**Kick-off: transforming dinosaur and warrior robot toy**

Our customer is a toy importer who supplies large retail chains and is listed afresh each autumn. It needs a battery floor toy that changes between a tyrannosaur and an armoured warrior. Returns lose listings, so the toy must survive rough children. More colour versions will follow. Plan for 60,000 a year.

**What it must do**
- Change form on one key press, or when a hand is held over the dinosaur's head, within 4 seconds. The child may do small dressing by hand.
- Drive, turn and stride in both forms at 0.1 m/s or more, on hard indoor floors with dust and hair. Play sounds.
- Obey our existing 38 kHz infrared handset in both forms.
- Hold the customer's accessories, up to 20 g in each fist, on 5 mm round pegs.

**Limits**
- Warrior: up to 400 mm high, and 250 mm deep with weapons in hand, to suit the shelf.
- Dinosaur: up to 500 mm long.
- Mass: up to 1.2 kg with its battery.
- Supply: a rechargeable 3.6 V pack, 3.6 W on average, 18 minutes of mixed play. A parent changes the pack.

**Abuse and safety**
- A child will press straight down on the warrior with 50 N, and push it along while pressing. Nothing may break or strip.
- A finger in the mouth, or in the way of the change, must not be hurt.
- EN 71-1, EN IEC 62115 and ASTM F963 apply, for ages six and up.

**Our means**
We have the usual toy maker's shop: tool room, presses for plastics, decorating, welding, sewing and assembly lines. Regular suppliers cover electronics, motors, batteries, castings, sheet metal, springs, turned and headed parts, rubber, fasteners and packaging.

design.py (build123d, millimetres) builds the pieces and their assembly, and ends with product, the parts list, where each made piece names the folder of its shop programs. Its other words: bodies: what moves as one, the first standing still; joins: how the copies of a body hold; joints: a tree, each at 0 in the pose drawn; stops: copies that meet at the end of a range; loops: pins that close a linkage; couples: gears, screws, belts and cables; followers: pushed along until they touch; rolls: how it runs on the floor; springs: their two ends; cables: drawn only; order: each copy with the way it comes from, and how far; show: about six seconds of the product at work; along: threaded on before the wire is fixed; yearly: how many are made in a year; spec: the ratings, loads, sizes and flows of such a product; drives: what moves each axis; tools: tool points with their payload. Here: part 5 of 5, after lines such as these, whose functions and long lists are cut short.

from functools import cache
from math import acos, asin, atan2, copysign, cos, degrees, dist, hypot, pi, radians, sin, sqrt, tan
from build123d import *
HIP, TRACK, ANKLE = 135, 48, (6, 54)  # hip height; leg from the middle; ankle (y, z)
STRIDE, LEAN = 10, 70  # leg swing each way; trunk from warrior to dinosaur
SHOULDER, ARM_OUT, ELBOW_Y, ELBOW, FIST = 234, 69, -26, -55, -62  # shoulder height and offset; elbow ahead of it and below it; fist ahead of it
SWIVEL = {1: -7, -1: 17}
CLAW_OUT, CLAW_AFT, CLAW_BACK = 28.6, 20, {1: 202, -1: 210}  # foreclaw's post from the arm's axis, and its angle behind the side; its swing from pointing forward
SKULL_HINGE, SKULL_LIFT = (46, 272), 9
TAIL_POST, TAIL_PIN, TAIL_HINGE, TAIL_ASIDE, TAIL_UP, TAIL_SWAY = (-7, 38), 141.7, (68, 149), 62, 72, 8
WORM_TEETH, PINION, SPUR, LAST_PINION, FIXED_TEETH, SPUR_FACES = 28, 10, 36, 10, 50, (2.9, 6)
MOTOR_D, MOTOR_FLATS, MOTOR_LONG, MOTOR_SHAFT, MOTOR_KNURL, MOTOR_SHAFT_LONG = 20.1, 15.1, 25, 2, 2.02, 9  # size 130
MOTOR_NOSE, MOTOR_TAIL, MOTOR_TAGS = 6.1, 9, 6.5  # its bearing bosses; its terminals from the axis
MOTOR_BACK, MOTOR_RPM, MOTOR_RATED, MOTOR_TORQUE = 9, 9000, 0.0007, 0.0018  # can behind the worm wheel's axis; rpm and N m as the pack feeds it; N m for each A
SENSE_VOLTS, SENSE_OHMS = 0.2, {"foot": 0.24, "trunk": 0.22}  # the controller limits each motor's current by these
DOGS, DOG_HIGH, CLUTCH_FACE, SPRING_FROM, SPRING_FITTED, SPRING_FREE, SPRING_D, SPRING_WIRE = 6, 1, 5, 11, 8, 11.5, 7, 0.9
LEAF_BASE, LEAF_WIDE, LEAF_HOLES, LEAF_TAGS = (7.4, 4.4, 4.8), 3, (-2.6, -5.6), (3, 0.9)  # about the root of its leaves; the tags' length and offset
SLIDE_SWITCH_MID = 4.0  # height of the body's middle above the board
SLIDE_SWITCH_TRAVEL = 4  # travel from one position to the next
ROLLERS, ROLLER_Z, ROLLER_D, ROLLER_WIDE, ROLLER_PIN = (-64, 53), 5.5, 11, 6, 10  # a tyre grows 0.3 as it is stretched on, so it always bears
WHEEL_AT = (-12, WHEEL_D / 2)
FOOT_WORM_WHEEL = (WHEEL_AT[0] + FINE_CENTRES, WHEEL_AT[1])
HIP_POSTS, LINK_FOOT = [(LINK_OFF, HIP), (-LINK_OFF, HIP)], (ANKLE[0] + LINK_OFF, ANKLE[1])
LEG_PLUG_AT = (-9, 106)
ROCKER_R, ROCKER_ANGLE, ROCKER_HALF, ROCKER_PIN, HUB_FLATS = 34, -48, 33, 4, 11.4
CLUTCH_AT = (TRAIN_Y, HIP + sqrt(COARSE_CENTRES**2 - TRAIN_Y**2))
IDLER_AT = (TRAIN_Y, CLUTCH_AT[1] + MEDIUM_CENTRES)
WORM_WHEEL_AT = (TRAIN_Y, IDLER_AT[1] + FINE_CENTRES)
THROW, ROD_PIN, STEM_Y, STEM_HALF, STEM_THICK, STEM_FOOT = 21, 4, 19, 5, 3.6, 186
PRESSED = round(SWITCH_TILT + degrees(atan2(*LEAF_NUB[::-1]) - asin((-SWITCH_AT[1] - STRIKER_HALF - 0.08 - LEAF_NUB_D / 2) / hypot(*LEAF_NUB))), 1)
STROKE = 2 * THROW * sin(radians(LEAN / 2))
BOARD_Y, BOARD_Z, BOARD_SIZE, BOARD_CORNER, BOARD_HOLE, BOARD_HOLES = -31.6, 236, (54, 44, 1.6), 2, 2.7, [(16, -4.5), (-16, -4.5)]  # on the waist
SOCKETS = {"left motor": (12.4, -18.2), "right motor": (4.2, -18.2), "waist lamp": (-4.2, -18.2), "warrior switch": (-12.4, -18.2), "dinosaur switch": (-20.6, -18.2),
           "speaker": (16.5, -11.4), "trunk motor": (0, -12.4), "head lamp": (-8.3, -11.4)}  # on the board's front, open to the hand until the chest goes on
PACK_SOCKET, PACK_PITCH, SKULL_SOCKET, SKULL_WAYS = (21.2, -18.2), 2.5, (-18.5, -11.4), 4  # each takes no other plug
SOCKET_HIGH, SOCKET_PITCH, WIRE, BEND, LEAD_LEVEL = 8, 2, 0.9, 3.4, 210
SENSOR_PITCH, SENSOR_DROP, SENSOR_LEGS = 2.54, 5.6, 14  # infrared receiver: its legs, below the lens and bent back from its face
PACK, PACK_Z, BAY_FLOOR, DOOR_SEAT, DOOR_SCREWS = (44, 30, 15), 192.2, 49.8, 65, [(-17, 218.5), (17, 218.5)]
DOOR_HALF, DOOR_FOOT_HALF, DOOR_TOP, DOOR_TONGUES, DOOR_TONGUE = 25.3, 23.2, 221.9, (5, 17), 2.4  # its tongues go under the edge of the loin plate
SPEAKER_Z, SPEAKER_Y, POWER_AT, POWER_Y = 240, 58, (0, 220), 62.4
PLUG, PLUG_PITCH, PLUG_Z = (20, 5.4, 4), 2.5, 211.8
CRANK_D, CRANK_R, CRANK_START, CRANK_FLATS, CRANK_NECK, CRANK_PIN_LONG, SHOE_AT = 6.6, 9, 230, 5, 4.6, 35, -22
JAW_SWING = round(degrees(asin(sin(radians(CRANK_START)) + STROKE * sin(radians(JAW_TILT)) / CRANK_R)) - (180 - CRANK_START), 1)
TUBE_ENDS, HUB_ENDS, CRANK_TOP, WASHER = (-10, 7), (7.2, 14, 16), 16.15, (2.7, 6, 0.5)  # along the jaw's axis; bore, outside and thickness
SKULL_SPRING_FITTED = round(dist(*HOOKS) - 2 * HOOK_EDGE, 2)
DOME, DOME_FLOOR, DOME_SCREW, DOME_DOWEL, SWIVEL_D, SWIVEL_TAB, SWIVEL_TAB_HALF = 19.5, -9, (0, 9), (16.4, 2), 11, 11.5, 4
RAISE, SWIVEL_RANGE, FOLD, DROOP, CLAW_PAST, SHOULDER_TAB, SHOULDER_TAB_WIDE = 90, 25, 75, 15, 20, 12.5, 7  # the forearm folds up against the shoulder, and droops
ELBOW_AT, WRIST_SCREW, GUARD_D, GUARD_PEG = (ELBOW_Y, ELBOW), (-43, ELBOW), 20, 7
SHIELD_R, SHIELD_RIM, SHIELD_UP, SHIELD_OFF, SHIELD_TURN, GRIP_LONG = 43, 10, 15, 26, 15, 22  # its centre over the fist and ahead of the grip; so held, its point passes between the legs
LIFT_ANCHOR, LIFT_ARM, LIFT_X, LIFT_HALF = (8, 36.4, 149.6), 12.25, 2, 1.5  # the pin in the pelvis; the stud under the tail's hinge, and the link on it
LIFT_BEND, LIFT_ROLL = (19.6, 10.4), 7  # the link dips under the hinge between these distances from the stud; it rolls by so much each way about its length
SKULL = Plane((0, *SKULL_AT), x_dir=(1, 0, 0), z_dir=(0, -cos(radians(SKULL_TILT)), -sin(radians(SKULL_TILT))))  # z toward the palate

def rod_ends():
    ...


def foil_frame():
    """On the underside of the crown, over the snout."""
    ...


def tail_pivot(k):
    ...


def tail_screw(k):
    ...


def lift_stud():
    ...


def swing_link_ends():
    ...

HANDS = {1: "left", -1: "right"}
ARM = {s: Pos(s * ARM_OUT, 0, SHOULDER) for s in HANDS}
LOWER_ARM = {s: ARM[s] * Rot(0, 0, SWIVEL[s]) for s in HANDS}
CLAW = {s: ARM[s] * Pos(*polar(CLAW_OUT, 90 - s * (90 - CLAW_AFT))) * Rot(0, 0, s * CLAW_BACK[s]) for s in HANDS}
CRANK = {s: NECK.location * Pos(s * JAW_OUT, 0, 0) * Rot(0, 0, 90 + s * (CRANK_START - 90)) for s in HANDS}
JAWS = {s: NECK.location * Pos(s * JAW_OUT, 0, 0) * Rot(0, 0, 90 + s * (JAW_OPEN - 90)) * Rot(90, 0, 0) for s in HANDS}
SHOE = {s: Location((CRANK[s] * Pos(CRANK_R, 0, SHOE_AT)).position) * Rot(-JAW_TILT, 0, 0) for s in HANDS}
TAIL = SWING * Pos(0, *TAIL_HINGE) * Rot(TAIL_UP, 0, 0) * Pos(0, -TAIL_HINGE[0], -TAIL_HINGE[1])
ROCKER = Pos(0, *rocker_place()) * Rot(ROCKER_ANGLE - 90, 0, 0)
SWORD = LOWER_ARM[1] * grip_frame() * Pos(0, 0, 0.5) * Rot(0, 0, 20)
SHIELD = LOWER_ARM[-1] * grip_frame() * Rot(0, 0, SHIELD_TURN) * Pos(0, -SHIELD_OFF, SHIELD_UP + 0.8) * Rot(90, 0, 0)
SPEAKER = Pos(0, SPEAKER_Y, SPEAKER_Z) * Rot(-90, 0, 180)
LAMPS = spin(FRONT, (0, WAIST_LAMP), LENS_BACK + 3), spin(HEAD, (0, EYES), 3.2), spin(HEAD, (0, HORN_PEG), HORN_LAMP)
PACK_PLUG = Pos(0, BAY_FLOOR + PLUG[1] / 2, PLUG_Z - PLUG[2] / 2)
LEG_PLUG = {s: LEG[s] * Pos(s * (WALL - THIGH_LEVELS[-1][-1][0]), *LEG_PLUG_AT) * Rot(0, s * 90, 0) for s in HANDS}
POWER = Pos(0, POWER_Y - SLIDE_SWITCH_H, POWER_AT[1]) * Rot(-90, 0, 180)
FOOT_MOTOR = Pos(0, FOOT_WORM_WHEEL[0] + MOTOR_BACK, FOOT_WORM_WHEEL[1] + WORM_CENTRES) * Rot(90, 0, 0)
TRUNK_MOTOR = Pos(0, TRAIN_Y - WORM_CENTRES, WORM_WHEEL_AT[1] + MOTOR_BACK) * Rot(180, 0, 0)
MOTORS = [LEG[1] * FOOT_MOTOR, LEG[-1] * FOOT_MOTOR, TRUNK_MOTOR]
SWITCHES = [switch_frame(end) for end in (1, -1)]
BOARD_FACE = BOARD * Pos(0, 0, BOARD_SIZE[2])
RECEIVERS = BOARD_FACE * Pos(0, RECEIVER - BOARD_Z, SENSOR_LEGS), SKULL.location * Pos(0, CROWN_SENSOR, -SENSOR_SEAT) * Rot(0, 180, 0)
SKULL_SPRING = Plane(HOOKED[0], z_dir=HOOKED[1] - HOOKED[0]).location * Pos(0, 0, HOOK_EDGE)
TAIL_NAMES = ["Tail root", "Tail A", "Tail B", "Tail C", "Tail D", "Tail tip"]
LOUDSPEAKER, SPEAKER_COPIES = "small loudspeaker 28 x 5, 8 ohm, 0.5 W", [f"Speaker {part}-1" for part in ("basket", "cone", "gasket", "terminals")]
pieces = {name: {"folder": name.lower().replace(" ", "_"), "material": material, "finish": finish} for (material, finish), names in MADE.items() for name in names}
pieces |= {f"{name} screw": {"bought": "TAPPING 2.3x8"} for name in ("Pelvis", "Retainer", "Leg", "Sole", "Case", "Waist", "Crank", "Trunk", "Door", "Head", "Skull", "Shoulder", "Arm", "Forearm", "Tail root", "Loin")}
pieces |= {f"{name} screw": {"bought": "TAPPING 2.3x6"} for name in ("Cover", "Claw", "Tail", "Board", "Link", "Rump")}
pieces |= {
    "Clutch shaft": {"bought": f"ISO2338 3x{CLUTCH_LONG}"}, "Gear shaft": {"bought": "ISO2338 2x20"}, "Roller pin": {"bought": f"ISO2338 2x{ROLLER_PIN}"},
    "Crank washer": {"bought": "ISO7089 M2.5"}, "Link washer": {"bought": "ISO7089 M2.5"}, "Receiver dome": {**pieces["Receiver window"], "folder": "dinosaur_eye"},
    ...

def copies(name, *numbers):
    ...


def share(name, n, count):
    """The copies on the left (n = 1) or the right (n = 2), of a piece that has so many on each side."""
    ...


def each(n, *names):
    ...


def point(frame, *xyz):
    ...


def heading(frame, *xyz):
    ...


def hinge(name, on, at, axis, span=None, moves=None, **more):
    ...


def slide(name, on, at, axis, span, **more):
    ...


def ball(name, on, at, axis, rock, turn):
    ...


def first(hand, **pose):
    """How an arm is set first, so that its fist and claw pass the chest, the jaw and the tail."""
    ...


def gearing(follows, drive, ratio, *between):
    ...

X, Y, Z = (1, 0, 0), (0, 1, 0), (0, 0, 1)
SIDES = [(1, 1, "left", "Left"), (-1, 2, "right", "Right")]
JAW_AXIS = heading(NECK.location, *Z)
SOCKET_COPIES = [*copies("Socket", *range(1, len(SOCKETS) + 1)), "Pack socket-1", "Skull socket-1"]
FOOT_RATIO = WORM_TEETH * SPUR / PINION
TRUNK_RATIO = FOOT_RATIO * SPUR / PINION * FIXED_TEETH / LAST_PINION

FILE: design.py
bodies = {
    "pelvis": each(1, "Pelvis left", "Pelvis right", "Fixed gear", "Rump"),
    "rocker": ["Rocker-1"],
    "trunk": [*each(1, "Waist left", "Waist right", "Waist lens", "Collar", "Hinge pin", "Chest", "Back", "Left breast plate", "Right breast plate", "Back armour", "Battery door", "Battery pack", "Left bib", "Right bib", "Receiver window",
                    "Loin plate", "Pack plug", "Main board", "Receiver", "Power switch", "Lamp", "Skull spring"), *SPEAKER_COPIES, *copies("Waist screw", 1, 2, 3), *copies("Trunk screw", 1, 2, 3, 4), *copies("Gear shaft", 3, 4), "Motor-3", "Capacitor-3", *SOCKET_COPIES,
              *(copy for n in (1, 2) for copy in each(n, "End switch", "Chest lens", "Loin screw", "Door screw", "Door ring", "Board screw", "Shoulder ring"))],
    "trunk motor": each(3, "Motor shaft", "Worm"),
    "trunk worm wheel": ["Worm wheel-3"],
    "idler": ["Idler-1"],
    "clutch": each(1, "Clutch shaft", "Clutch pinion", "Clutch gear", "Clutch spring", "Clutch collar"),
    "warrior switch": ["End switch leaves-1"],
    "dinosaur switch": ["End switch leaves-2"],
    "power": ["Power lever-1"],
    "head rod": ["Head rod-1"],
    "head": [*each(1, "Slider", "Face", "Helmet", "Eye lens", "Horn"), *copies("Head screw", 1, 2), *copies("Lamp", 2, 3)],
    "skull": [*each(1, "Skull lever", "Muzzle", "Crown", "Upper teeth", "Sensor foil", "Receiver dome"), "Receiver-2", *copies("Skull screw", 1, 2), *copies("Dinosaur eye", 1, 2)],
    "sword": ["Sword-1"],
    "shield": each(1, "Shield", "Shield face"),
    "tail swing": each(1, "Tail carrier", "Link washer", "Link screw"),
    "tail lift": [*each(1, "Tail root left", "Tail root right", "Tail ring"), *copies("Tail root screw", 1, 2)],
    "tail butt": [*each(1, "Tail butt left", "Tail butt right"), *each(6, "Tail screw", "Tail ring")],
    "swing link": ["Swing link-1"],
    "lift link": ["Lift link-1"],
}
joints = [
    hinge("trunk", "pelvis", (0, 0, HIP), X, [0, LEAN]),  # a switch closes 5 degrees before each stop; the controller creeps on for 4, and the worm holds
    hinge("clutch", "trunk", (0, *CLUTCH_AT), X),
    hinge("idler", "trunk", (0, *IDLER_AT), X),
    hinge("trunk worm wheel", "trunk", (0, *WORM_WHEEL_AT), X),
    hinge("trunk motor", "trunk", point(TRUNK_MOTOR, 0, 0, 0), heading(TRUNK_MOTOR, *Z)),
    hinge("warrior switch", "trunk", point(SWITCHES[0], 0, 0, 0), heading(SWITCHES[0], *Z), [0, PRESSED]),
    hinge("dinosaur switch", "trunk", point(SWITCHES[1], 0, 0, 0), heading(SWITCHES[1], *Z), [-PRESSED, 0]),
    slide("power", "trunk", point(POWER, 0, 0, SLIDE_SWITCH_MID), heading(POWER, *X), [0, SLIDE_SWITCH_TRAVEL]),
    hinge("head rod", "pelvis", (4, *rod_ends()[0]), X, [-1, LEAN + 1]),
    slide("head", "trunk", (0, STEM_Y, 210), (0, 0, -1), [0, round(STROKE, 2)]),
    hinge("skull", "trunk", (0, *SKULL_HINGE), (-1, 0, 0), [0, SKULL_LIFT]),
    hinge("rocker", "pelvis", point(ROCKER, 0, 0, 0), heading(ROCKER, *Z), [-STRIDE - 1, STRIDE + 1]),
    hinge("tail swing", "pelvis", (*TAIL_POST, TAIL_HINGE[1]), Z, [0, TAIL_ASIDE]),
    hinge("tail lift", "tail swing", point(TAIL, 0, *TAIL_HINGE), heading(TAIL, -1, 0, 0), [0, TAIL_UP]),
    hinge("tail butt", "tail lift", point(TAIL, 0, tail_pivot(1), tail_screw(0)[1]), heading(TAIL, *Z), [-TAIL_SWAY, TAIL_SWAY], after=first("left", claw=90), holds_by=["Tail ring-6", "Tail root left-1"]),
    ball("swing link", "trunk", point(Pos(), *swing_link_ends()[0]), (-1, 0, 0), 6, [-1, LEAN + 1]),
    ball("lift link", "pelvis", LIFT_ANCHOR, Z, 2 * LIFT_ROLL, [-1, TAIL_ASIDE + 8]),
]
loops = [
    {"between": ["head rod", "head"], "at": [4, STEM_Y, STEM_FOOT], "axis": X},
    {"between": ["swing link", "tail swing"], "type": "ball", "at": point(Pos(), *swing_link_ends()[1])},
    {"between": ["lift link", "tail lift"], "type": "ball", "at": point(TAIL, LIFT_X, *lift_stud())},
]
couples = [
    gearing("clutch", "trunk", FIXED_TEETH / LAST_PINION, "Clutch pinion-1", "Fixed gear-1"),
    gearing("idler", "clutch", -SPUR / PINION, "Idler-1", "Clutch gear-1"),
    gearing("trunk worm wheel", "idler", -SPUR / PINION, "Worm wheel-3", "Idler-1"),
    gearing("trunk motor", "trunk worm wheel", -WORM_TEETH, "Worm-3", "Worm wheel-3"),
]
stops = [{"joint": "trunk", "at": end, "between": ["Waist right-1", "Fixed gear-1"]} for end in (0, LEAN)]
followers = [{"joint": name, "between": [f"End switch leaves-{n}", "Fixed gear-1"], "toward": 1} for n, name in ((1, "warrior switch"), (2, "dinosaur switch"))]
followers.append({"joint": "skull", "between": ["Skull lever-1", "Slider-1"], "toward": -1})
springs = [{"copy": "Skull spring-1", "from": ["skull", point(SKULL_SPRING, 0, 0, 0)], "to": ["trunk", point(SKULL_SPRING, 0, 0, SKULL_SPRING_FITTED)]}]

for k, (before, name) in enumerate(zip(TAIL_NAMES, TAIL_NAMES[1:]), 2):  # the sections stay as a hand bends them
    bodies[name.lower()] = [f"{name} left-1", f"{name} right-1", f"Tail screw-{k - 1}", *[f"Tail ring-{k}"] * (name != TAIL_NAMES[-1])]
    joints.append(hinge(name.lower(), before.lower().replace("root", "lift"), point(TAIL, 0, tail_pivot(k), tail_screw(k)[1]), heading(TAIL, *Z), [-TAIL_SWAY, TAIL_SWAY],
                        after=first("left", claw=90), holds_by=[f"Tail ring-{k - 1}", f"{name} left-1"]))

for s, n, hand, Hand in SIDES:
    x = s * TRACK
    bodies |= {
        f"{hand} leg": [*each(1, f"{Hand} leg outer", f"{Hand} leg inner", f"{Hand} hip cover"), *share("Leg screw", n, 3), *each(n, "Cover screw", "Knee cap", "Leg plug")],
        f"{hand} link": [f"Leg link-{n}"],
        f"{hand} foot": [*each(n, "Foot", "Toes", "Sole", "Foot case left", "Foot case right", "Motor", "Capacitor", "Gear shaft"), *share("Sole screw", n, 6), *share("Case screw", n, 2), *share("Roller pin", n, 2)],
        f"{hand} wheels": [*each(n, "Wheel axle", "Axle hub", "Axle gear"), *share("Wheel", n, 2), *share("Tyre", n, 2)],
        f"{hand} worm wheel": [f"Worm wheel-{n}"],
        f"{hand} motor": each(n, "Motor shaft", "Worm"),
        f"{hand} toe roller": [f"Roller-{2 * n - 1}"],
        f"{hand} heel roller": [f"Roller-{2 * n}"],
        f"{hand} shoe": [f"Shoe-{n}"],
        f"{hand} jaw": [*each(1, f"{Hand} jaw", f"{Hand} jaw panel"), *each(n, "Jaw crank", "Crank pin", "Crank washer", "Crank screw")],
        f"{hand} shoulder": [*each(1, f"{Hand} shoulder front", f"{Hand} shoulder back"), *each(n, "Shoulder screw", "Swivel ring", "Claw ring")],
        f"{hand} arm": [*each(n, "Arm left half", "Arm right half"), *share("Arm screw", n, 2)],
        f"{hand} forearm": [*each(1, f"{Hand} forearm outer", f"{Hand} forearm inner"), *each(n, "Arm guard", "Hinge ring", "Grip ring"), *share("Forearm screw", n, 2)],
        f"{hand} claw": [*each(1, f"{Hand} claw inner", f"{Hand} claw outer"), *share("Claw screw", n, 2)],
    }
    joints += [
        hinge(f"{hand} hip", "pelvis", (x, 0, HIP), X, [-STRIDE, STRIDE], f"{hand} leg", holds_by="load"),  # free: the foot that rolls faster swings its leg
        hinge(f"{hand} ankle", f"{hand} leg", (x, *ANKLE), X, [-STRIDE, STRIDE], f"{hand} foot"),
        hinge(f"{hand} link", "pelvis", (x, *HIP_POSTS[0]), X, [-STRIDE, STRIDE]),
        hinge(f"{hand} wheels", f"{hand} foot", (x, *WHEEL_AT), X),
        hinge(f"{hand} worm wheel", f"{hand} foot", (x, *FOOT_WORM_WHEEL), X),
        hinge(f"{hand} motor", f"{hand} foot", point(MOTORS[n - 1], 0, 0, 0), heading(FOOT_MOTOR, *Z)),
        *(hinge(f"{hand} {end} roller", f"{hand} foot", (x, y, ROLLER_Z), X) for end, y in zip(("toe", "heel"), ROLLERS)),
        slide(f"{hand} shoe", "head", point(SHOE[s], 0, 0, 0), (-s, 0, 0), [-0.5, CRANK_R / 2]),
        hinge(f"{hand} jaw", "trunk", point(CRANK[s], 0, 0, 0), [-s * c for c in JAW_AXIS], [0, JAW_SWING]),
        hinge(f"{hand} shoulder", "trunk", point(ARM[s], 0, 0, 0), (-1, 0, 0), [0, RAISE],
              after=first(hand, swivel=s * SWIVEL_RANGE - SWIVEL[s], elbow=-DROOP, claw=CLAW_BACK[s] - 100), holds_by=[f"Shoulder ring-{n}", f"{Hand} shoulder front-1"]),
        hinge(f"{hand} swivel", f"{hand} shoulder", point(ARM[s], 0, 0, DOME_FLOOR), Z, [-SWIVEL_RANGE - SWIVEL[s], SWIVEL_RANGE - SWIVEL[s]], f"{hand} arm",
              after=first(hand, shoulder=45, elbow=-DROOP, claw=CLAW_BACK[s] - 100), holds_by=[f"Swivel ring-{n}", f"Arm left half-{n}"]),
        hinge(f"{hand} elbow", f"{hand} arm", point(LOWER_ARM[s], 0, *ELBOW_AT), heading(LOWER_ARM[s], -1, 0, 0), [-DROOP, FOLD], f"{hand} forearm", after=first(hand, swivel=-SWIVEL[s]),
              holds_by=[f"Hinge ring-{n}", f"Arm {HANDS[-s]} half-{n}"]),
        hinge(f"{hand} claw", f"{hand} shoulder", point(CLAW[s], 0, 0, 0), (0, 0, -s), [CLAW_BACK[s] - CLAW_AFT - 180 - CLAW_PAST, CLAW_BACK[s] - CLAW_AFT + CLAW_PAST], holds_by=[f"Claw ring-{n}", f"{Hand} claw inner-1"]),
    ]
    loops += [
        {"between": [f"{hand} link", f"{hand} foot"], "at": [x, *LINK_FOOT], "axis": X},
        {"between": [f"{hand} leg", "rocker"], "type": "slot", "at": point(ROCKER, s * ROCKER_HALF, 0, 0), "axis": X, "along": heading(ROCKER, -s, 0, ROCKER_HALF / ROCKER_R)},
        {"between": [f"{hand} jaw", f"{hand} shoe"], "type": "slot", "at": point(SHOE[s], 0, 0, 0), "axis": X, "along": JAW_AXIS},
    ]
    couples += [
        gearing(f"{hand} worm wheel", f"{hand} wheels", -SPUR / PINION, f"Worm wheel-{n}", f"Axle gear-{n}"),
        gearing(f"{hand} motor", f"{hand} worm wheel", -WORM_TEETH, f"Worm-{n}", f"Worm wheel-{n}"),
    ]
TAKEN_AWAY = 220
joints += [  # the weapons stick in the warrior's fists, and are taken away before the arms fold for the dinosaur
    slide("sword", "left forearm", point(SWORD, 0, 0, 0), heading(SWORD, *Z), [0, TAKEN_AWAY], loose=True, holds_by=["Grip ring-1", "Sword-1"]),
    slide("shield", "right forearm", point(SHIELD, 0, -SHIELD_UP, -SHIELD_OFF), heading(SHIELD, *Y), [0, TAKEN_AWAY], loose=True, after=first("right", swivel=-SWIVEL[-1]), holds_by=["Grip ring-2", "Shield-1"]),
]

joins = [
    *([f"Worm-{n}", f"Motor shaft-{n}", "press"] for n in (1, 2, 3)),
    *([f"Capacitor-{n}", f"Motor-{n}", "solder"] for n in (1, 2, 3)),
    *([f"Wheel-{n}", f"Wheel axle-{(n + 1) // 2}", "press"] for n in (1, 2, 3, 4)),
    *([f"Tyre-{n}", f"Wheel-{n}", "press"] for n in (1, 2, 3, 4)),
    *([copy, "Main board-1", "solder"] for copy in (*SOCKET_COPIES, "Receiver-1")),
    *([f"Hinge pin-{n}", "Pelvis left-1", "press"] for n in (2, 3)),
    ["Horn-1", "Face-1", "snap"], ["Receiver-2", "Crown-1", "glue"],
    *([f"{name}-1", f"{base}-1", "press"] for name, base in (("Clutch pinion", "Clutch shaft"), ("Clutch collar", "Clutch shaft"), ("Hinge pin", "Collar"))),
    ["Lamp-1", "Waist lens-1", "glue"], ["Lamp-2", "Eye lens-1", "glue"], ["Lamp-3", "Face-1", "glue"],
    *([f"{name}-1", f"{base}-1", "glue"] for name, base in (("Receiver window", "Chest"), ("Back armour", "Back"), ("Speaker gasket", "Back"), ("Power switch", "Back"), ("Receiver dome", "Crown"), ("Eye lens", "Face"),
                                                           ("Upper teeth", "Muzzle"), ("Sensor foil", "Crown"), ("Shield face", "Shield"))),
]
for s, n, hand, Hand in SIDES:
    joins += [
        [f"Axle hub-{n}", f"Wheel axle-{n}", "press"], [f"Crank pin-{n}", f"Jaw crank-{n}", "press"], [f"End switch-{n}", "Waist right-1", "glue"],
        [f"Leg plug-{n}", f"{Hand} leg inner-1", "glue"],  # by a dab of hot-melt on its socket half
        [f"{Hand} jaw panel-1", f"{Hand} jaw-1", "glue"], [f"Knee cap-{n}", f"{Hand} leg outer-1", "glue"], [f"Arm guard-{n}", f"{Hand} forearm outer-1", "glue"], [f"Dinosaur eye-{n}", "Crown-1", "glue"],
        *([copy, "Chest-1", "glue"] for copy in (f"{Hand} breast plate-1", f"{Hand} bib-1", f"Chest lens-{n}")),
    ]


# ---------------------------------------------------------------- order of assembly
LEFT, RIGHT, AHEAD, BEHIND, ABOVE, BELOW = (1, 0, 0), (-1, 0, 0), (0, -1, 0), (0, 1, 0), (0, 0, 1), (0, 0, -1)


def put(what, way=None, travel=60, **more):
    return {"put": [what] if isinstance(what, str) else what, **({"from": list(way), "travel": travel} if way else {}), **more}


def led(what, *moves):
    """A piece that is led in by several straight moves, given from its place outward."""
    return put(what, path=[[round(c, 2) for c in move] for move in moves])


def group(name, *steps):
    return {"group": name, "steps": list(steps)}


def motor_group(n):
    return group(f"motor {n}", put(each(n, "Motor", "Motor shaft")), put(f"Worm-{n}", heading(MOTORS[n - 1], *Z), 15), put(f"Capacitor-{n}", heading(MOTORS[n - 1], *BELOW), 10))


def foot_steps(s, n, hand):
    wheels = list(zip((2 * n - 1, 2 * n), (LEFT, RIGHT)))
    return [
        motor_group(n),
        group(f"{hand} axle", put(f"Wheel axle-{n}"), put(f"Axle hub-{n}", LEFT, 30), put(f"Axle gear-{n}", LEFT, 30)),
        *(group(f"wheel {k}", put(f"Wheel-{k}"), put(f"Tyre-{k}", way, 12)) for k, way in wheels),
        *(group(f"roller {k}", put(f"Roller-{k}"), put(f"Roller pin-{k}", LEFT, 15)) for k, _ in wheels),
        group(f"{hand} drive", put(f"Foot case right-{n}"), *(put(what, LEFT, 40) for what in (f"Gear shaft-{n}", f"Worm wheel-{n}", f"@motor {n}", f"@{hand} axle", f"Leg link-{n}", f"Foot case left-{n}")),
              put(share("Case screw", n, 2), RIGHT, 30), *(put(f"@wheel {k}", way, 15) for k, way in wheels)),
        group(f"{hand} foot", put(f"Sole-{n}"), *(put(what, ABOVE, 30) for what in (f"@roller {2 * n - 1}", f"@roller {2 * n}", f"@{hand} drive", f"Toes-{n}")),
              put(f"Foot-{n}", ABOVE, 140), put(share("Sole screw", n, 6), BELOW, 30)),
    ]


def arm_steps(s, n, hand, Hand):
    left, right, out, back = (heading(LOWER_ARM[s], way, 0, 0) for way in (1, -1, s, -s))
    claw_out = heading(CLAW[s], -s, 0, 0)
    return [
        group(f"{hand} upper arm", put(f"Arm right half-{n}"), put(f"Arm left half-{n}", left, 25), put(share("Arm screw", n, 2), right, 30), put(f"Swivel ring-{n}", in_place="threaded")),
        group(f"{hand} arm", put(f"{Hand} forearm inner-1"), put(f"Hinge ring-{n}", out, 20), put(f"Grip ring-{n}", out, 20), put(f"@{hand} upper arm", out, 40), put(f"{Hand} forearm outer-1", out, 35),
              put(share("Forearm screw", n, 2), back, 25), put(f"Arm guard-{n}", out, 10),
              put(f"{Hand} shoulder back-1", BEHIND, 30), put(f"{Hand} shoulder front-1", AHEAD, 25), put(f"Shoulder screw-{n}", BEHIND, 30), put(f"Shoulder ring-{n}", in_place="threaded"),
              put(f"Claw ring-{n}", ABOVE, 8), put(f"{Hand} claw inner-1", heading(Rot(0, 0, s * CLAW_AFT), *BEHIND), 20, turn={"at": point(CLAW[s], 0, 0, 0), "axis": list(Z), "angle": s * (90 + CLAW_AFT - CLAW_BACK[s])}),
              put(f"{Hand} claw outer-1", claw_out, 20), put(share("Claw screw", n, 2), claw_out, 15)),
    ]


def jaw_steps(s, n, hand, Hand):
    face = heading(JAWS[s], 0, 0, s)
    return [
        group(f"{hand} crank", put(f"Jaw crank-{n}"), put(f"Crank pin-{n}", [-c for c in JAW_AXIS], 15)),
        group(f"{hand} jaw", put(f"{Hand} jaw-1"), put(f"{Hand} jaw panel-1", face, 15)),
    ]


def leg_steps(s, n, hand, Hand):
    out = (s, 0, 0)
    return [put(f"{Hand} leg inner-1", out, 70), put(f"@{hand} foot", out, 100), put(f"Hip retainer-{n}", out, 40), put(share("Retainer screw", n, 2), out, 40), put(f"Leg plug-{n}", out, 40),
            put(f"{Hand} leg outer-1", out, 50), put(share("Leg screw", n, 3), out, 40), put(f"{Hand} hip cover-1", out, 25), put(f"Cover screw-{n}", out, 25), put(f"Knee cap-{n}", AHEAD, 20)]


TAIL_LEFT, TAIL_RIGHT, TAIL_BACK = (heading(TAIL, *way) for way in (LEFT, RIGHT, ABOVE))
PALATE_WAY, SNOUT_WAY = heading(SKULL.location, *Z), heading(SKULL.location, *Y)
tail_steps = [put("Tail tip right-1"), put("Tail tip left-1", TAIL_LEFT, 20), put("Tail screw-5", TAIL_RIGHT, 20)]
for k, name in reversed(list(enumerate(TAIL_NAMES[1:-1], 1))):
    tail_steps += [put(f"Tail ring-{k + 1}", TAIL_BACK, 8), put(f"{name} right-1", TAIL_RIGHT, 25), put(f"{name} left-1", TAIL_LEFT, 25), put(f"Tail screw-{k}", TAIL_RIGHT, 25)]

order = [
    motor_group(3),
    group("clutch", put("Clutch shaft-1"), *(put(f"Clutch {name}-1", LEFT, 40) for name in ("pinion", "gear", "spring", "collar"))),
    group("waist lens", put("Waist lens-1"), put("Lamp-1", BEHIND, 12)),
    put("Waist right-1"), put("Pelvis right-1", RIGHT, 70),
    # The feet's leads are laid in the channel of the left half, and drawn out through both hips as it is closed; their thigh plugs pass the bores
    *(put(what, LEFT, 60) for what in (*(each(n, "End switch", "End switch leaves") for n in (1, 2)), "Fixed gear-1", copies("Gear shaft", 3, 4), "Worm wheel-3", "@motor 3",
                                       "Idler-1", "@clutch", "Slider-1", "Head rod-1", "@waist lens", "Waist left-1")),
    put(copies("Waist screw", 1, 2, 3), RIGHT, 40),
    group("tail", *tail_steps, put("Tail ring-1", TAIL_BACK, 8), put("Tail root right-1", TAIL_RIGHT, 30), put("Tail carrier-1", TAIL_LEFT, 30), put("Lift link-1", BELOW, 20), put("Tail root left-1", TAIL_LEFT, 30),
          put(copies("Tail root screw", 1, 2), TAIL_RIGHT, 30), put("Tail ring-6", TAIL_BACK, 8), put("Tail butt right-1", TAIL_RIGHT, 30), put("Tail butt left-1", TAIL_LEFT, 30), put("Tail screw-6", TAIL_RIGHT, 30),
          *(put(what, ABOVE, 15) for what in each(1, "Swing link", "Link washer", "Link screw"))),
    put("Rocker-1", LEFT, 80), put("Pelvis left-1", LEFT, 60), put(copies("Pelvis screw", 1, 2), RIGHT, 40),
    led("@tail", (-3.6, 0, 0), (0, 70, 0)), put(copies("Hinge pin", 2, 3), ABOVE, 20), led("Rump-1", (0, 0, 0.2), (0, 70, 0)), put(copies("Rump screw", 1, 2), ABOVE, 30),
    put("Shoe-1", LEFT, 15), put("Shoe-2", RIGHT, 15), put("Skull lever-1", LEFT, 20),
    *(step for side in SIDES for step in jaw_steps(*side)),
    group("collar", put("Collar-1"), *(put(f"@{hand} crank", [-c for c in JAW_AXIS], 35) for hand in HANDS.values())),
    put("@collar", JAW_AXIS, 100), led("Hinge pin-1", (18.5, 0, 0), (0, 20, 0)), put("Skull spring-1", LEFT, 20),
    group("eyes", put("Eye lens-1"), put("Lamp-2", BEHIND, 12)),
    group("face", put("Face-1"), put("@eyes", BEHIND, 25), put("Lamp-3", BEHIND, 25)),
    put("@face", AHEAD, 50), led("Helmet-1", (0, 6, 0), (0, 0, 55)), put(copies("Head screw", 1, 2), BEHIND, 50),
    group("muzzle", put("Muzzle-1"), put("Upper teeth-1", PALATE_WAY, 15)),
    group("crown", put("Crown-1"), put(["Sensor foil-1", "Receiver-2"], PALATE_WAY, 45), put([*copies("Dinosaur eye", 1, 2), "Receiver dome-1"], [-c for c in PALATE_WAY], 30)),
    group("back", put("Back-1"), put(SPEAKER_COPIES, AHEAD, 70), put(each(1, "Power switch", "Power lever"), AHEAD, 75), put("Back armour-1", BEHIND, 25)),
    group("board", put("Main board-1"), put([*SOCKET_COPIES, "Receiver-1"], AHEAD, 10)),
    put("@board", AHEAD, 30), put(copies("Board screw", 1, 2), AHEAD, 30),
    group("chest", put("Chest-1"), put(["Receiver window-1", *copies("Chest lens", 1, 2)], AHEAD, 20), put(each(1, "Left breast plate", "Right breast plate", "Left bib", "Right bib"), AHEAD, 25)),
    *(step for side in SIDES for step in arm_steps(*side)),
    # With the back on, every lead is plugged into the open front of the board; the chest carries none. The crown hangs by its leads until the jaws are screwed on
    put("@back", BEHIND, 110), put("@left arm", AHEAD, 130), led("@right arm", (0, -12, 0), (-70, 0, 0)), led("@chest", (0, -19, 0), (0, 0, 200)), put(copies("Trunk screw", 1, 2, 3, 4), BEHIND, 70),
    *(led(f"@{hand} jaw", [(CRANK_TOP - HUB_ENDS[0] + 0.5) * c for c in JAW_AXIS], (s * 50, 0, 50)) for s, hand in HANDS.items()), put(copies("Crank washer", 1, 2), JAW_AXIS, 20), put(copies("Crank screw", 1, 2), JAW_AXIS, 40),
    led("@muzzle", [2.4 * c for c in PALATE_WAY], [70 * c for c in SNOUT_WAY]), put("@crown", [-c for c in PALATE_WAY], 40), put(copies("Skull screw", 1, 2), PALATE_WAY, 30), put("Horn-1", AHEAD, 30),
    put("Loin plate-1", BEHIND, 25), put(copies("Loin screw", 1, 2), BEHIND, 20),
    put(each(1, "Battery pack", "Pack plug"), BEHIND, 25), put(copies("Door ring", 1, 2), BEHIND, 10), led("Battery door-1", (0, 0, DOOR_TONGUE + 0.1), (0, 15, 0)), put(copies("Door screw", 1, 2), BEHIND, 15),
    *(step for s, n, hand, _ in SIDES for step in foot_steps(s, n, hand)),
    *(step for side in SIDES for step in leg_steps(*side)),
    put("Sword-1", heading(SWORD, *Z), 30),
    group("shield", put("Shield-1"), put("Shield face-1", heading(SHIELD, *Z), 10)),
    put("@shield", heading(SHIELD, *Y), 20, turn={"at": point(SHIELD, 0, -SHIELD_UP, -SHIELD_OFF), "axis": heading(SHIELD, *Y), "angle": -30}),  # then turned on its peg to face ahead
]


# ---------------------------------------------------------------- wiring
def wire(colour, corners):
    """A lead through corners (body, x, y, z), each rounded."""
    points = [Vector(*corner[1:]) for corner in corners]
    ways = [(b - a).normalized() for a, b in zip(points, points[1:])]
    through = [(corners[0][0], points[0], ways[0])]
    for (body, *_), before, at, after, way, onward in zip(corners[1:], points, points[1:], points[2:], ways, ways[1:]):
        leg = min(max(BEND * tan(radians(way.get_angle(onward)) / 2), 1.5), 0.48 * (at - before).length, 0.48 * (after - at).length)
        through += [(body, at - way * leg, way), (body, at + onward * leg, onward)]
    through.append((corners[-1][0], points[-1], ways[-1]))
    return {"d": WIRE, "finish": f"{colour} plastic", "through": [[body, [round(c, 2) for c in at], [round(c, 3) for c in way]] for body, at, way in through]}


def on(body, *points):
    return [(body, *p) for p in points]


def into(socket, pin, pitch=SOCKET_PITCH):
    """The last corners of a lead: under the board, up before its socket, and in it. Pins count in half pitches from the middle."""
    (x, y, z), front = point(BOARD_FACE, socket[0] + pin * pitch / 2, socket[1], SOCKET_HIGH), BOARD_Y - BOARD_SIZE[2] - SOCKET_HIGH - BEND
    return on("trunk", (x, BOARD_Y - 5, LEAD_LEVEL), (x, front, LEAD_LEVEL + 1), (x, front, z), (x, y, z))


def pair(starts, route, ends, aside=(0.5, 0, 0)):
    """A red and a black lead, side by side from their first corners to their last."""
    return [wire(colour, start + [(name, *(c + pin * d for c, d in zip(p, aside))) for name, *p in route] + end) for colour, pin, start, end in zip(("red", "black"), (1, -1), starts, ends)]


def twin(socket, body, terminals, route, aside=(0.5, 0, 0)):
    """A pair from its terminals to a socket."""
    return pair([on(body, *start) for start in terminals], route, [into(SOCKETS[socket], pin) for pin in (1, -1)], aside)


def plug_tags(frame, end, runs=(6.5, 6.5)):
    return [[point(frame, end * (PLUG[0] / 2 + gap), pin * PLUG_PITCH / 2, PLUG[2] / 2) for gap in (0, run)] for pin, run in zip((1, -1), runs)]


def foot_leads(s, n, hand):
    """From a motor to the plug in its thigh, and from there through the hip and up the waist's channel to the board."""
    x, lane, foot, leg, (y, z), aside = s * TRACK, 15.4 + s * 1.2, f"{hand} foot", f"{hand} leg", LEG_PLUG_AT, (0.45, 0.3, 0.3)
    tags = [on(foot, point(MOTORS[n - 1], u, 0, -MOTOR_LONG - 3), (x + u * 0.2, 39.4, 32)) for u in (MOTOR_TAGS, -MOTOR_TAGS)]
    lower = on(foot, (x, 39.2, 38.2), (x, 27.2, 38.2)) + on(leg, (x + s * 2, 27.2, 62), (x + s * 6, 5, 80), (x + s * 6, y, z - 16.5))
    upper = on(leg, (x + s * 9, y + 1, z + 16.5)) + on("pelvis", (x + s * 9, 0, HIP)) + on("trunk", (lane, 0, HIP), (lane, 0, LEAD_LEVEL + s), (lane, -30, LEAD_LEVEL + s))
    return [*pair(tags, lower, [on(leg, *reversed(end)) for end in plug_tags(LEG_PLUG[s], s)], aside), *twin(f"{hand} motor", leg, plug_tags(LEG_PLUG[s], -s), upper, aside)]


def switch_leads(socket, frame, lane, *route):
    tags = [[point(frame, -LEAF_BASE[0] - LEAF_TAGS[0] - run, v, 0) for run in (0, 4)] for v in (LEAF_TAGS[1], -LEAF_TAGS[1])]
    return twin(socket, "trunk", tags, on("trunk", *route, (lane, 0, 172), (lane, 0, LEAD_LEVEL), (lane, -30, LEAD_LEVEL)))


def skull_lead(colour, pin, *start):
    """One of four, from the crown, behind the skull's hinge and down the right side."""
    step = pin * (WIRE + 0.1) / 2
    return wire(colour, on("skull", *start, *(point(SKULL.location, step - 3, *p) for p in ((10, -6), (0, 2))))
                + on("trunk", (step - 3, 49, 266.6), (step - 3, 46, 254), (step - 22, 36, 226), (step - 23, 10, LEAD_LEVEL + 3), (step - 23, -30, LEAD_LEVEL + 1)) + into(SKULL_SOCKET, pin))


def lamp_tags(frame, run=4.4):
    return [[point(frame, u, 0, -4), point(frame, u, 0, -4 - run)] for u in (1.25, -1.25)]


PACK_RED, PACK_BLACK = plug_tags(PACK_PLUG, 1, (7, 5.8))
# The one rail is the pack's 3.6 V: 1 A mean, 1.7 A as both feet start, and 2.9 A with all three motors blocked and the sound on. It runs through the pack's own fuse, the keyed plug,
# the slide switch, which cuts everything, and the 3 A socket to a 2 A resettable fuse on the board. The plug's leads are knotted behind the floor of the bay, which takes the pull of changing the pack.
# Each motor (0.5 A rated) has a bridge of four MOSFETs over a shunt, by which the controller chops it to 0.83 A in a foot and 0.91 A in the trunk, and 100 nF across its terminals. The worms hold without power.
# As both feet start, a nearly empty pack sags to 2.7 V; controller, sound memory and receivers work down to 2.5 V. The controller also ends a change that takes over 4 seconds, and backs the trunk off as soon as its current exceeds that of a free change.
# The end switches, the hand sensor's foil and the two receivers, whose outputs are tied together, go to inputs of the controller, and the lamps to its outputs. The horn's lamp is in parallel with the eyes'.
# A MOSFET pulses the speaker through a resistor, with 0.4 W at the most. Every part has a keyed socket on the board, and a foot unplugs in its thigh.
# The pack's leads are 22 AWG and the others 26. Those that cross a joint outside the waist, and those of the pack's plug, are cut 25 mm over length and are drawn taut
cables = [
    *(wire(colour, on("trunk", (x, y, PACK_Z + PACK[1] / 2), (x, y, z), end)) for colour, (end, (x, y, z)) in zip(("red", "black"), plug_tags(PACK_PLUG, -1))),
    wire("red", on("trunk", *PACK_RED, (PACK_RED[1][0], 42, PLUG_Z), (14, 41, POWER_AT[1]), (9, 47, POWER_AT[1]), point(POWER, -4.7, 0, -3.2))),
    wire("red", on("trunk", point(POWER, 0, 0, -3.2), (5, 49.4, POWER_AT[1] + 1.5), (14, 47, POWER_AT[1] + 3), (23, 25, LEAD_LEVEL), (23, -30, LEAD_LEVEL)) + into(PACK_SOCKET, 1, PACK_PITCH)),
    wire("black", on("trunk", *PACK_BLACK, (PACK_BLACK[1][0], 42, PLUG_Z), (21.5, 25, LEAD_LEVEL), (21.5, -30, LEAD_LEVEL)) + into(PACK_SOCKET, -1, PACK_PITCH)),
    *(lead for s, n, hand, _ in SIDES for lead in foot_leads(s, n, hand)),
    *twin("trunk motor", "trunk", [[point(TRUNK_MOTOR, u, 0, -MOTOR_LONG - run) for run in (3, 9)] for u in (MOTOR_TAGS, -MOTOR_TAGS)],
          on("trunk", (14, -19, 241), (14, -19, LEAD_LEVEL + 2), (13.4, -30, LEAD_LEVEL + 1.4))),
    *twin("speaker", "trunk", [[point(SPEAKER, u, -9, -3.9), point(SPEAKER, u - 6, -9, -6.7)] for u in (-1.35, 1.35)], on("trunk", (22, 46, 229), (24, 20, 214), (19, -30, LEAD_LEVEL + 1.4))),
    *switch_leads("warrior switch", SWITCHES[0], -14, (-14, 6, 154)),
    *switch_leads("dinosaur switch", SWITCHES[1], -18.4, (-18.4, -2, 153)),
    *twin("waist lamp", "trunk", lamp_tags(LAMPS[0]), on("trunk", (-10, -24, 149), (-15, -14, 153), (-16.2, 0, 158), (-16.2, 0, LEAD_LEVEL - 1.4), (-15, -30, LEAD_LEVEL - 1.4)), (0.45, 0, 0.3)),
    *twin("head lamp", "head", lamp_tags(LAMPS[1]), on("head", (-7.2, 24, 281), (-7.2, 17.5, 275), (-7.2, 17.5, 244)) + on("trunk", (-10, 6, 213), (-14, -6, LEAD_LEVEL + 2), (-14, -30, LEAD_LEVEL + 1.4))),
    *pair([on("head", *start) for start in lamp_tags(LAMPS[2], 7.4)], [], [on("head", *reversed(end)) for end in lamp_tags(LAMPS[1], 6)]),
    skull_lead("yellow", -3, point(SKULL.location * foil_frame(), -3.2, -6, 0.3), *(point(SKULL.location, -3.8, *p) for p in ((52, -12), (20, -11)))),
    *(skull_lead(colour, pin, *(point(RECEIVERS[1], u, -SENSOR_DROP, -SENSOR_LEGS - run) for run in (0, 5))) for colour, pin, u in (("red", -1, SENSOR_PITCH), ("black", 1, 0), ("white", 3, -SENSOR_PITCH))),
]

WORM_YIELD, SPUR_YIELD, DOG_LEVER = 0.45, 0.93, 0.0068  # efficiencies; N m at which the greased dogs slip, for each N of the spring
SPRING_RATE, HUB_SLIPS = 7.4, 0.14  # N a mm; N m at a foot's axle
CLUTCH_SLIPS = round(SPRING_RATE * (SPRING_FREE - SPRING_FITTED) * DOG_LEVER * FIXED_TEETH / LAST_PINION, 2)  # N m at the trunk


def drive(joint, n, ratio, spur_stages, ohms, slips):
    gain = ratio * WORM_YIELD * SPUR_YIELD**spur_stages
    peak = min(MOTOR_TORQUE * SENSE_VOLTS / ohms * gain, slips)
    return {"joint": joint, "by": each(n, "Motor", "Motor shaft"), "rated": round(MOTOR_RATED * gain, 3), "peak": round(peak, 3), "speed": round(6 * MOTOR_RPM / ratio)}


product = {
    "name": "Transforming dinosaur robot",
    "yearly": 60000,
    "pieces": pieces, "bodies": bodies, "joins": joins, "joints": joints, "loops": loops, "couples": couples, "followers": followers, "springs": springs, "stops": stops, "order": order, "cables": cables,
    "rolls": {"along": list(AHEAD), "wheels": [[f"{hand} {wheel}", f"{name}-{2 * n - k}"] for _, n, hand, _ in SIDES for wheel, name, k in (("wheels", "Tyre", 1), ("toe roller", "Roller", 1), ("heel roller", "Roller", 0))]},
    "drives": [*(drive(f"{hand} wheels", n, FOOT_RATIO, 1, SENSE_OHMS["foot"], HUB_SLIPS) for _, n, hand, _ in SIDES), drive("trunk", 3, TRUNK_RATIO, 3, SENSE_OHMS["trunk"], CLUTCH_SLIPS)],
    "tools": [{"on": f"{Hand} forearm outer-1", "at": point(LOWER_ARM[s], 0, FIST, ELBOW), "payload_kg": 0.02} for s, _, _, Hand in SIDES],
    "show": [
        {"light": True, "seconds": 0.2},
        {"move": {"roll": 40, "left hip": STRIDE, "right shoulder": 50, "right swivel": -SWIVEL[-1], "left claw": 90}, "seconds": 0.6},
        {"move": {"roll": 110, "left hip": -STRIDE, "right shoulder": 0, "left shoulder": 50, "left swivel": -SWIVEL[1], "right claw": 90}, "seconds": 0.7},
        {"move": {"roll": 150, "left hip": 0, "left shoulder": 0, "left elbow": -DROOP, "right elbow": -DROOP}, "seconds": 0.6},
        {"move": {"left elbow": 0, "right elbow": 10, "right shoulder": 20, "left claw": CLAW_BACK[1], "right claw": CLAW_BACK[-1]}, "seconds": 0.7},
        {"move": {"trunk": LEAN}, "seconds": 2.4},
        {"move": {"roll": 200, "left hip": STRIDE}, "seconds": 0.6},
        {"move": {"roll": 270, "left hip": -STRIDE}, "seconds": 0.8},
    ],
    "spec": {"size": [None, None, 360], "grams": 1000, "volts": 3.6, "watts": 3.6, "run_hours": 0.3},
}
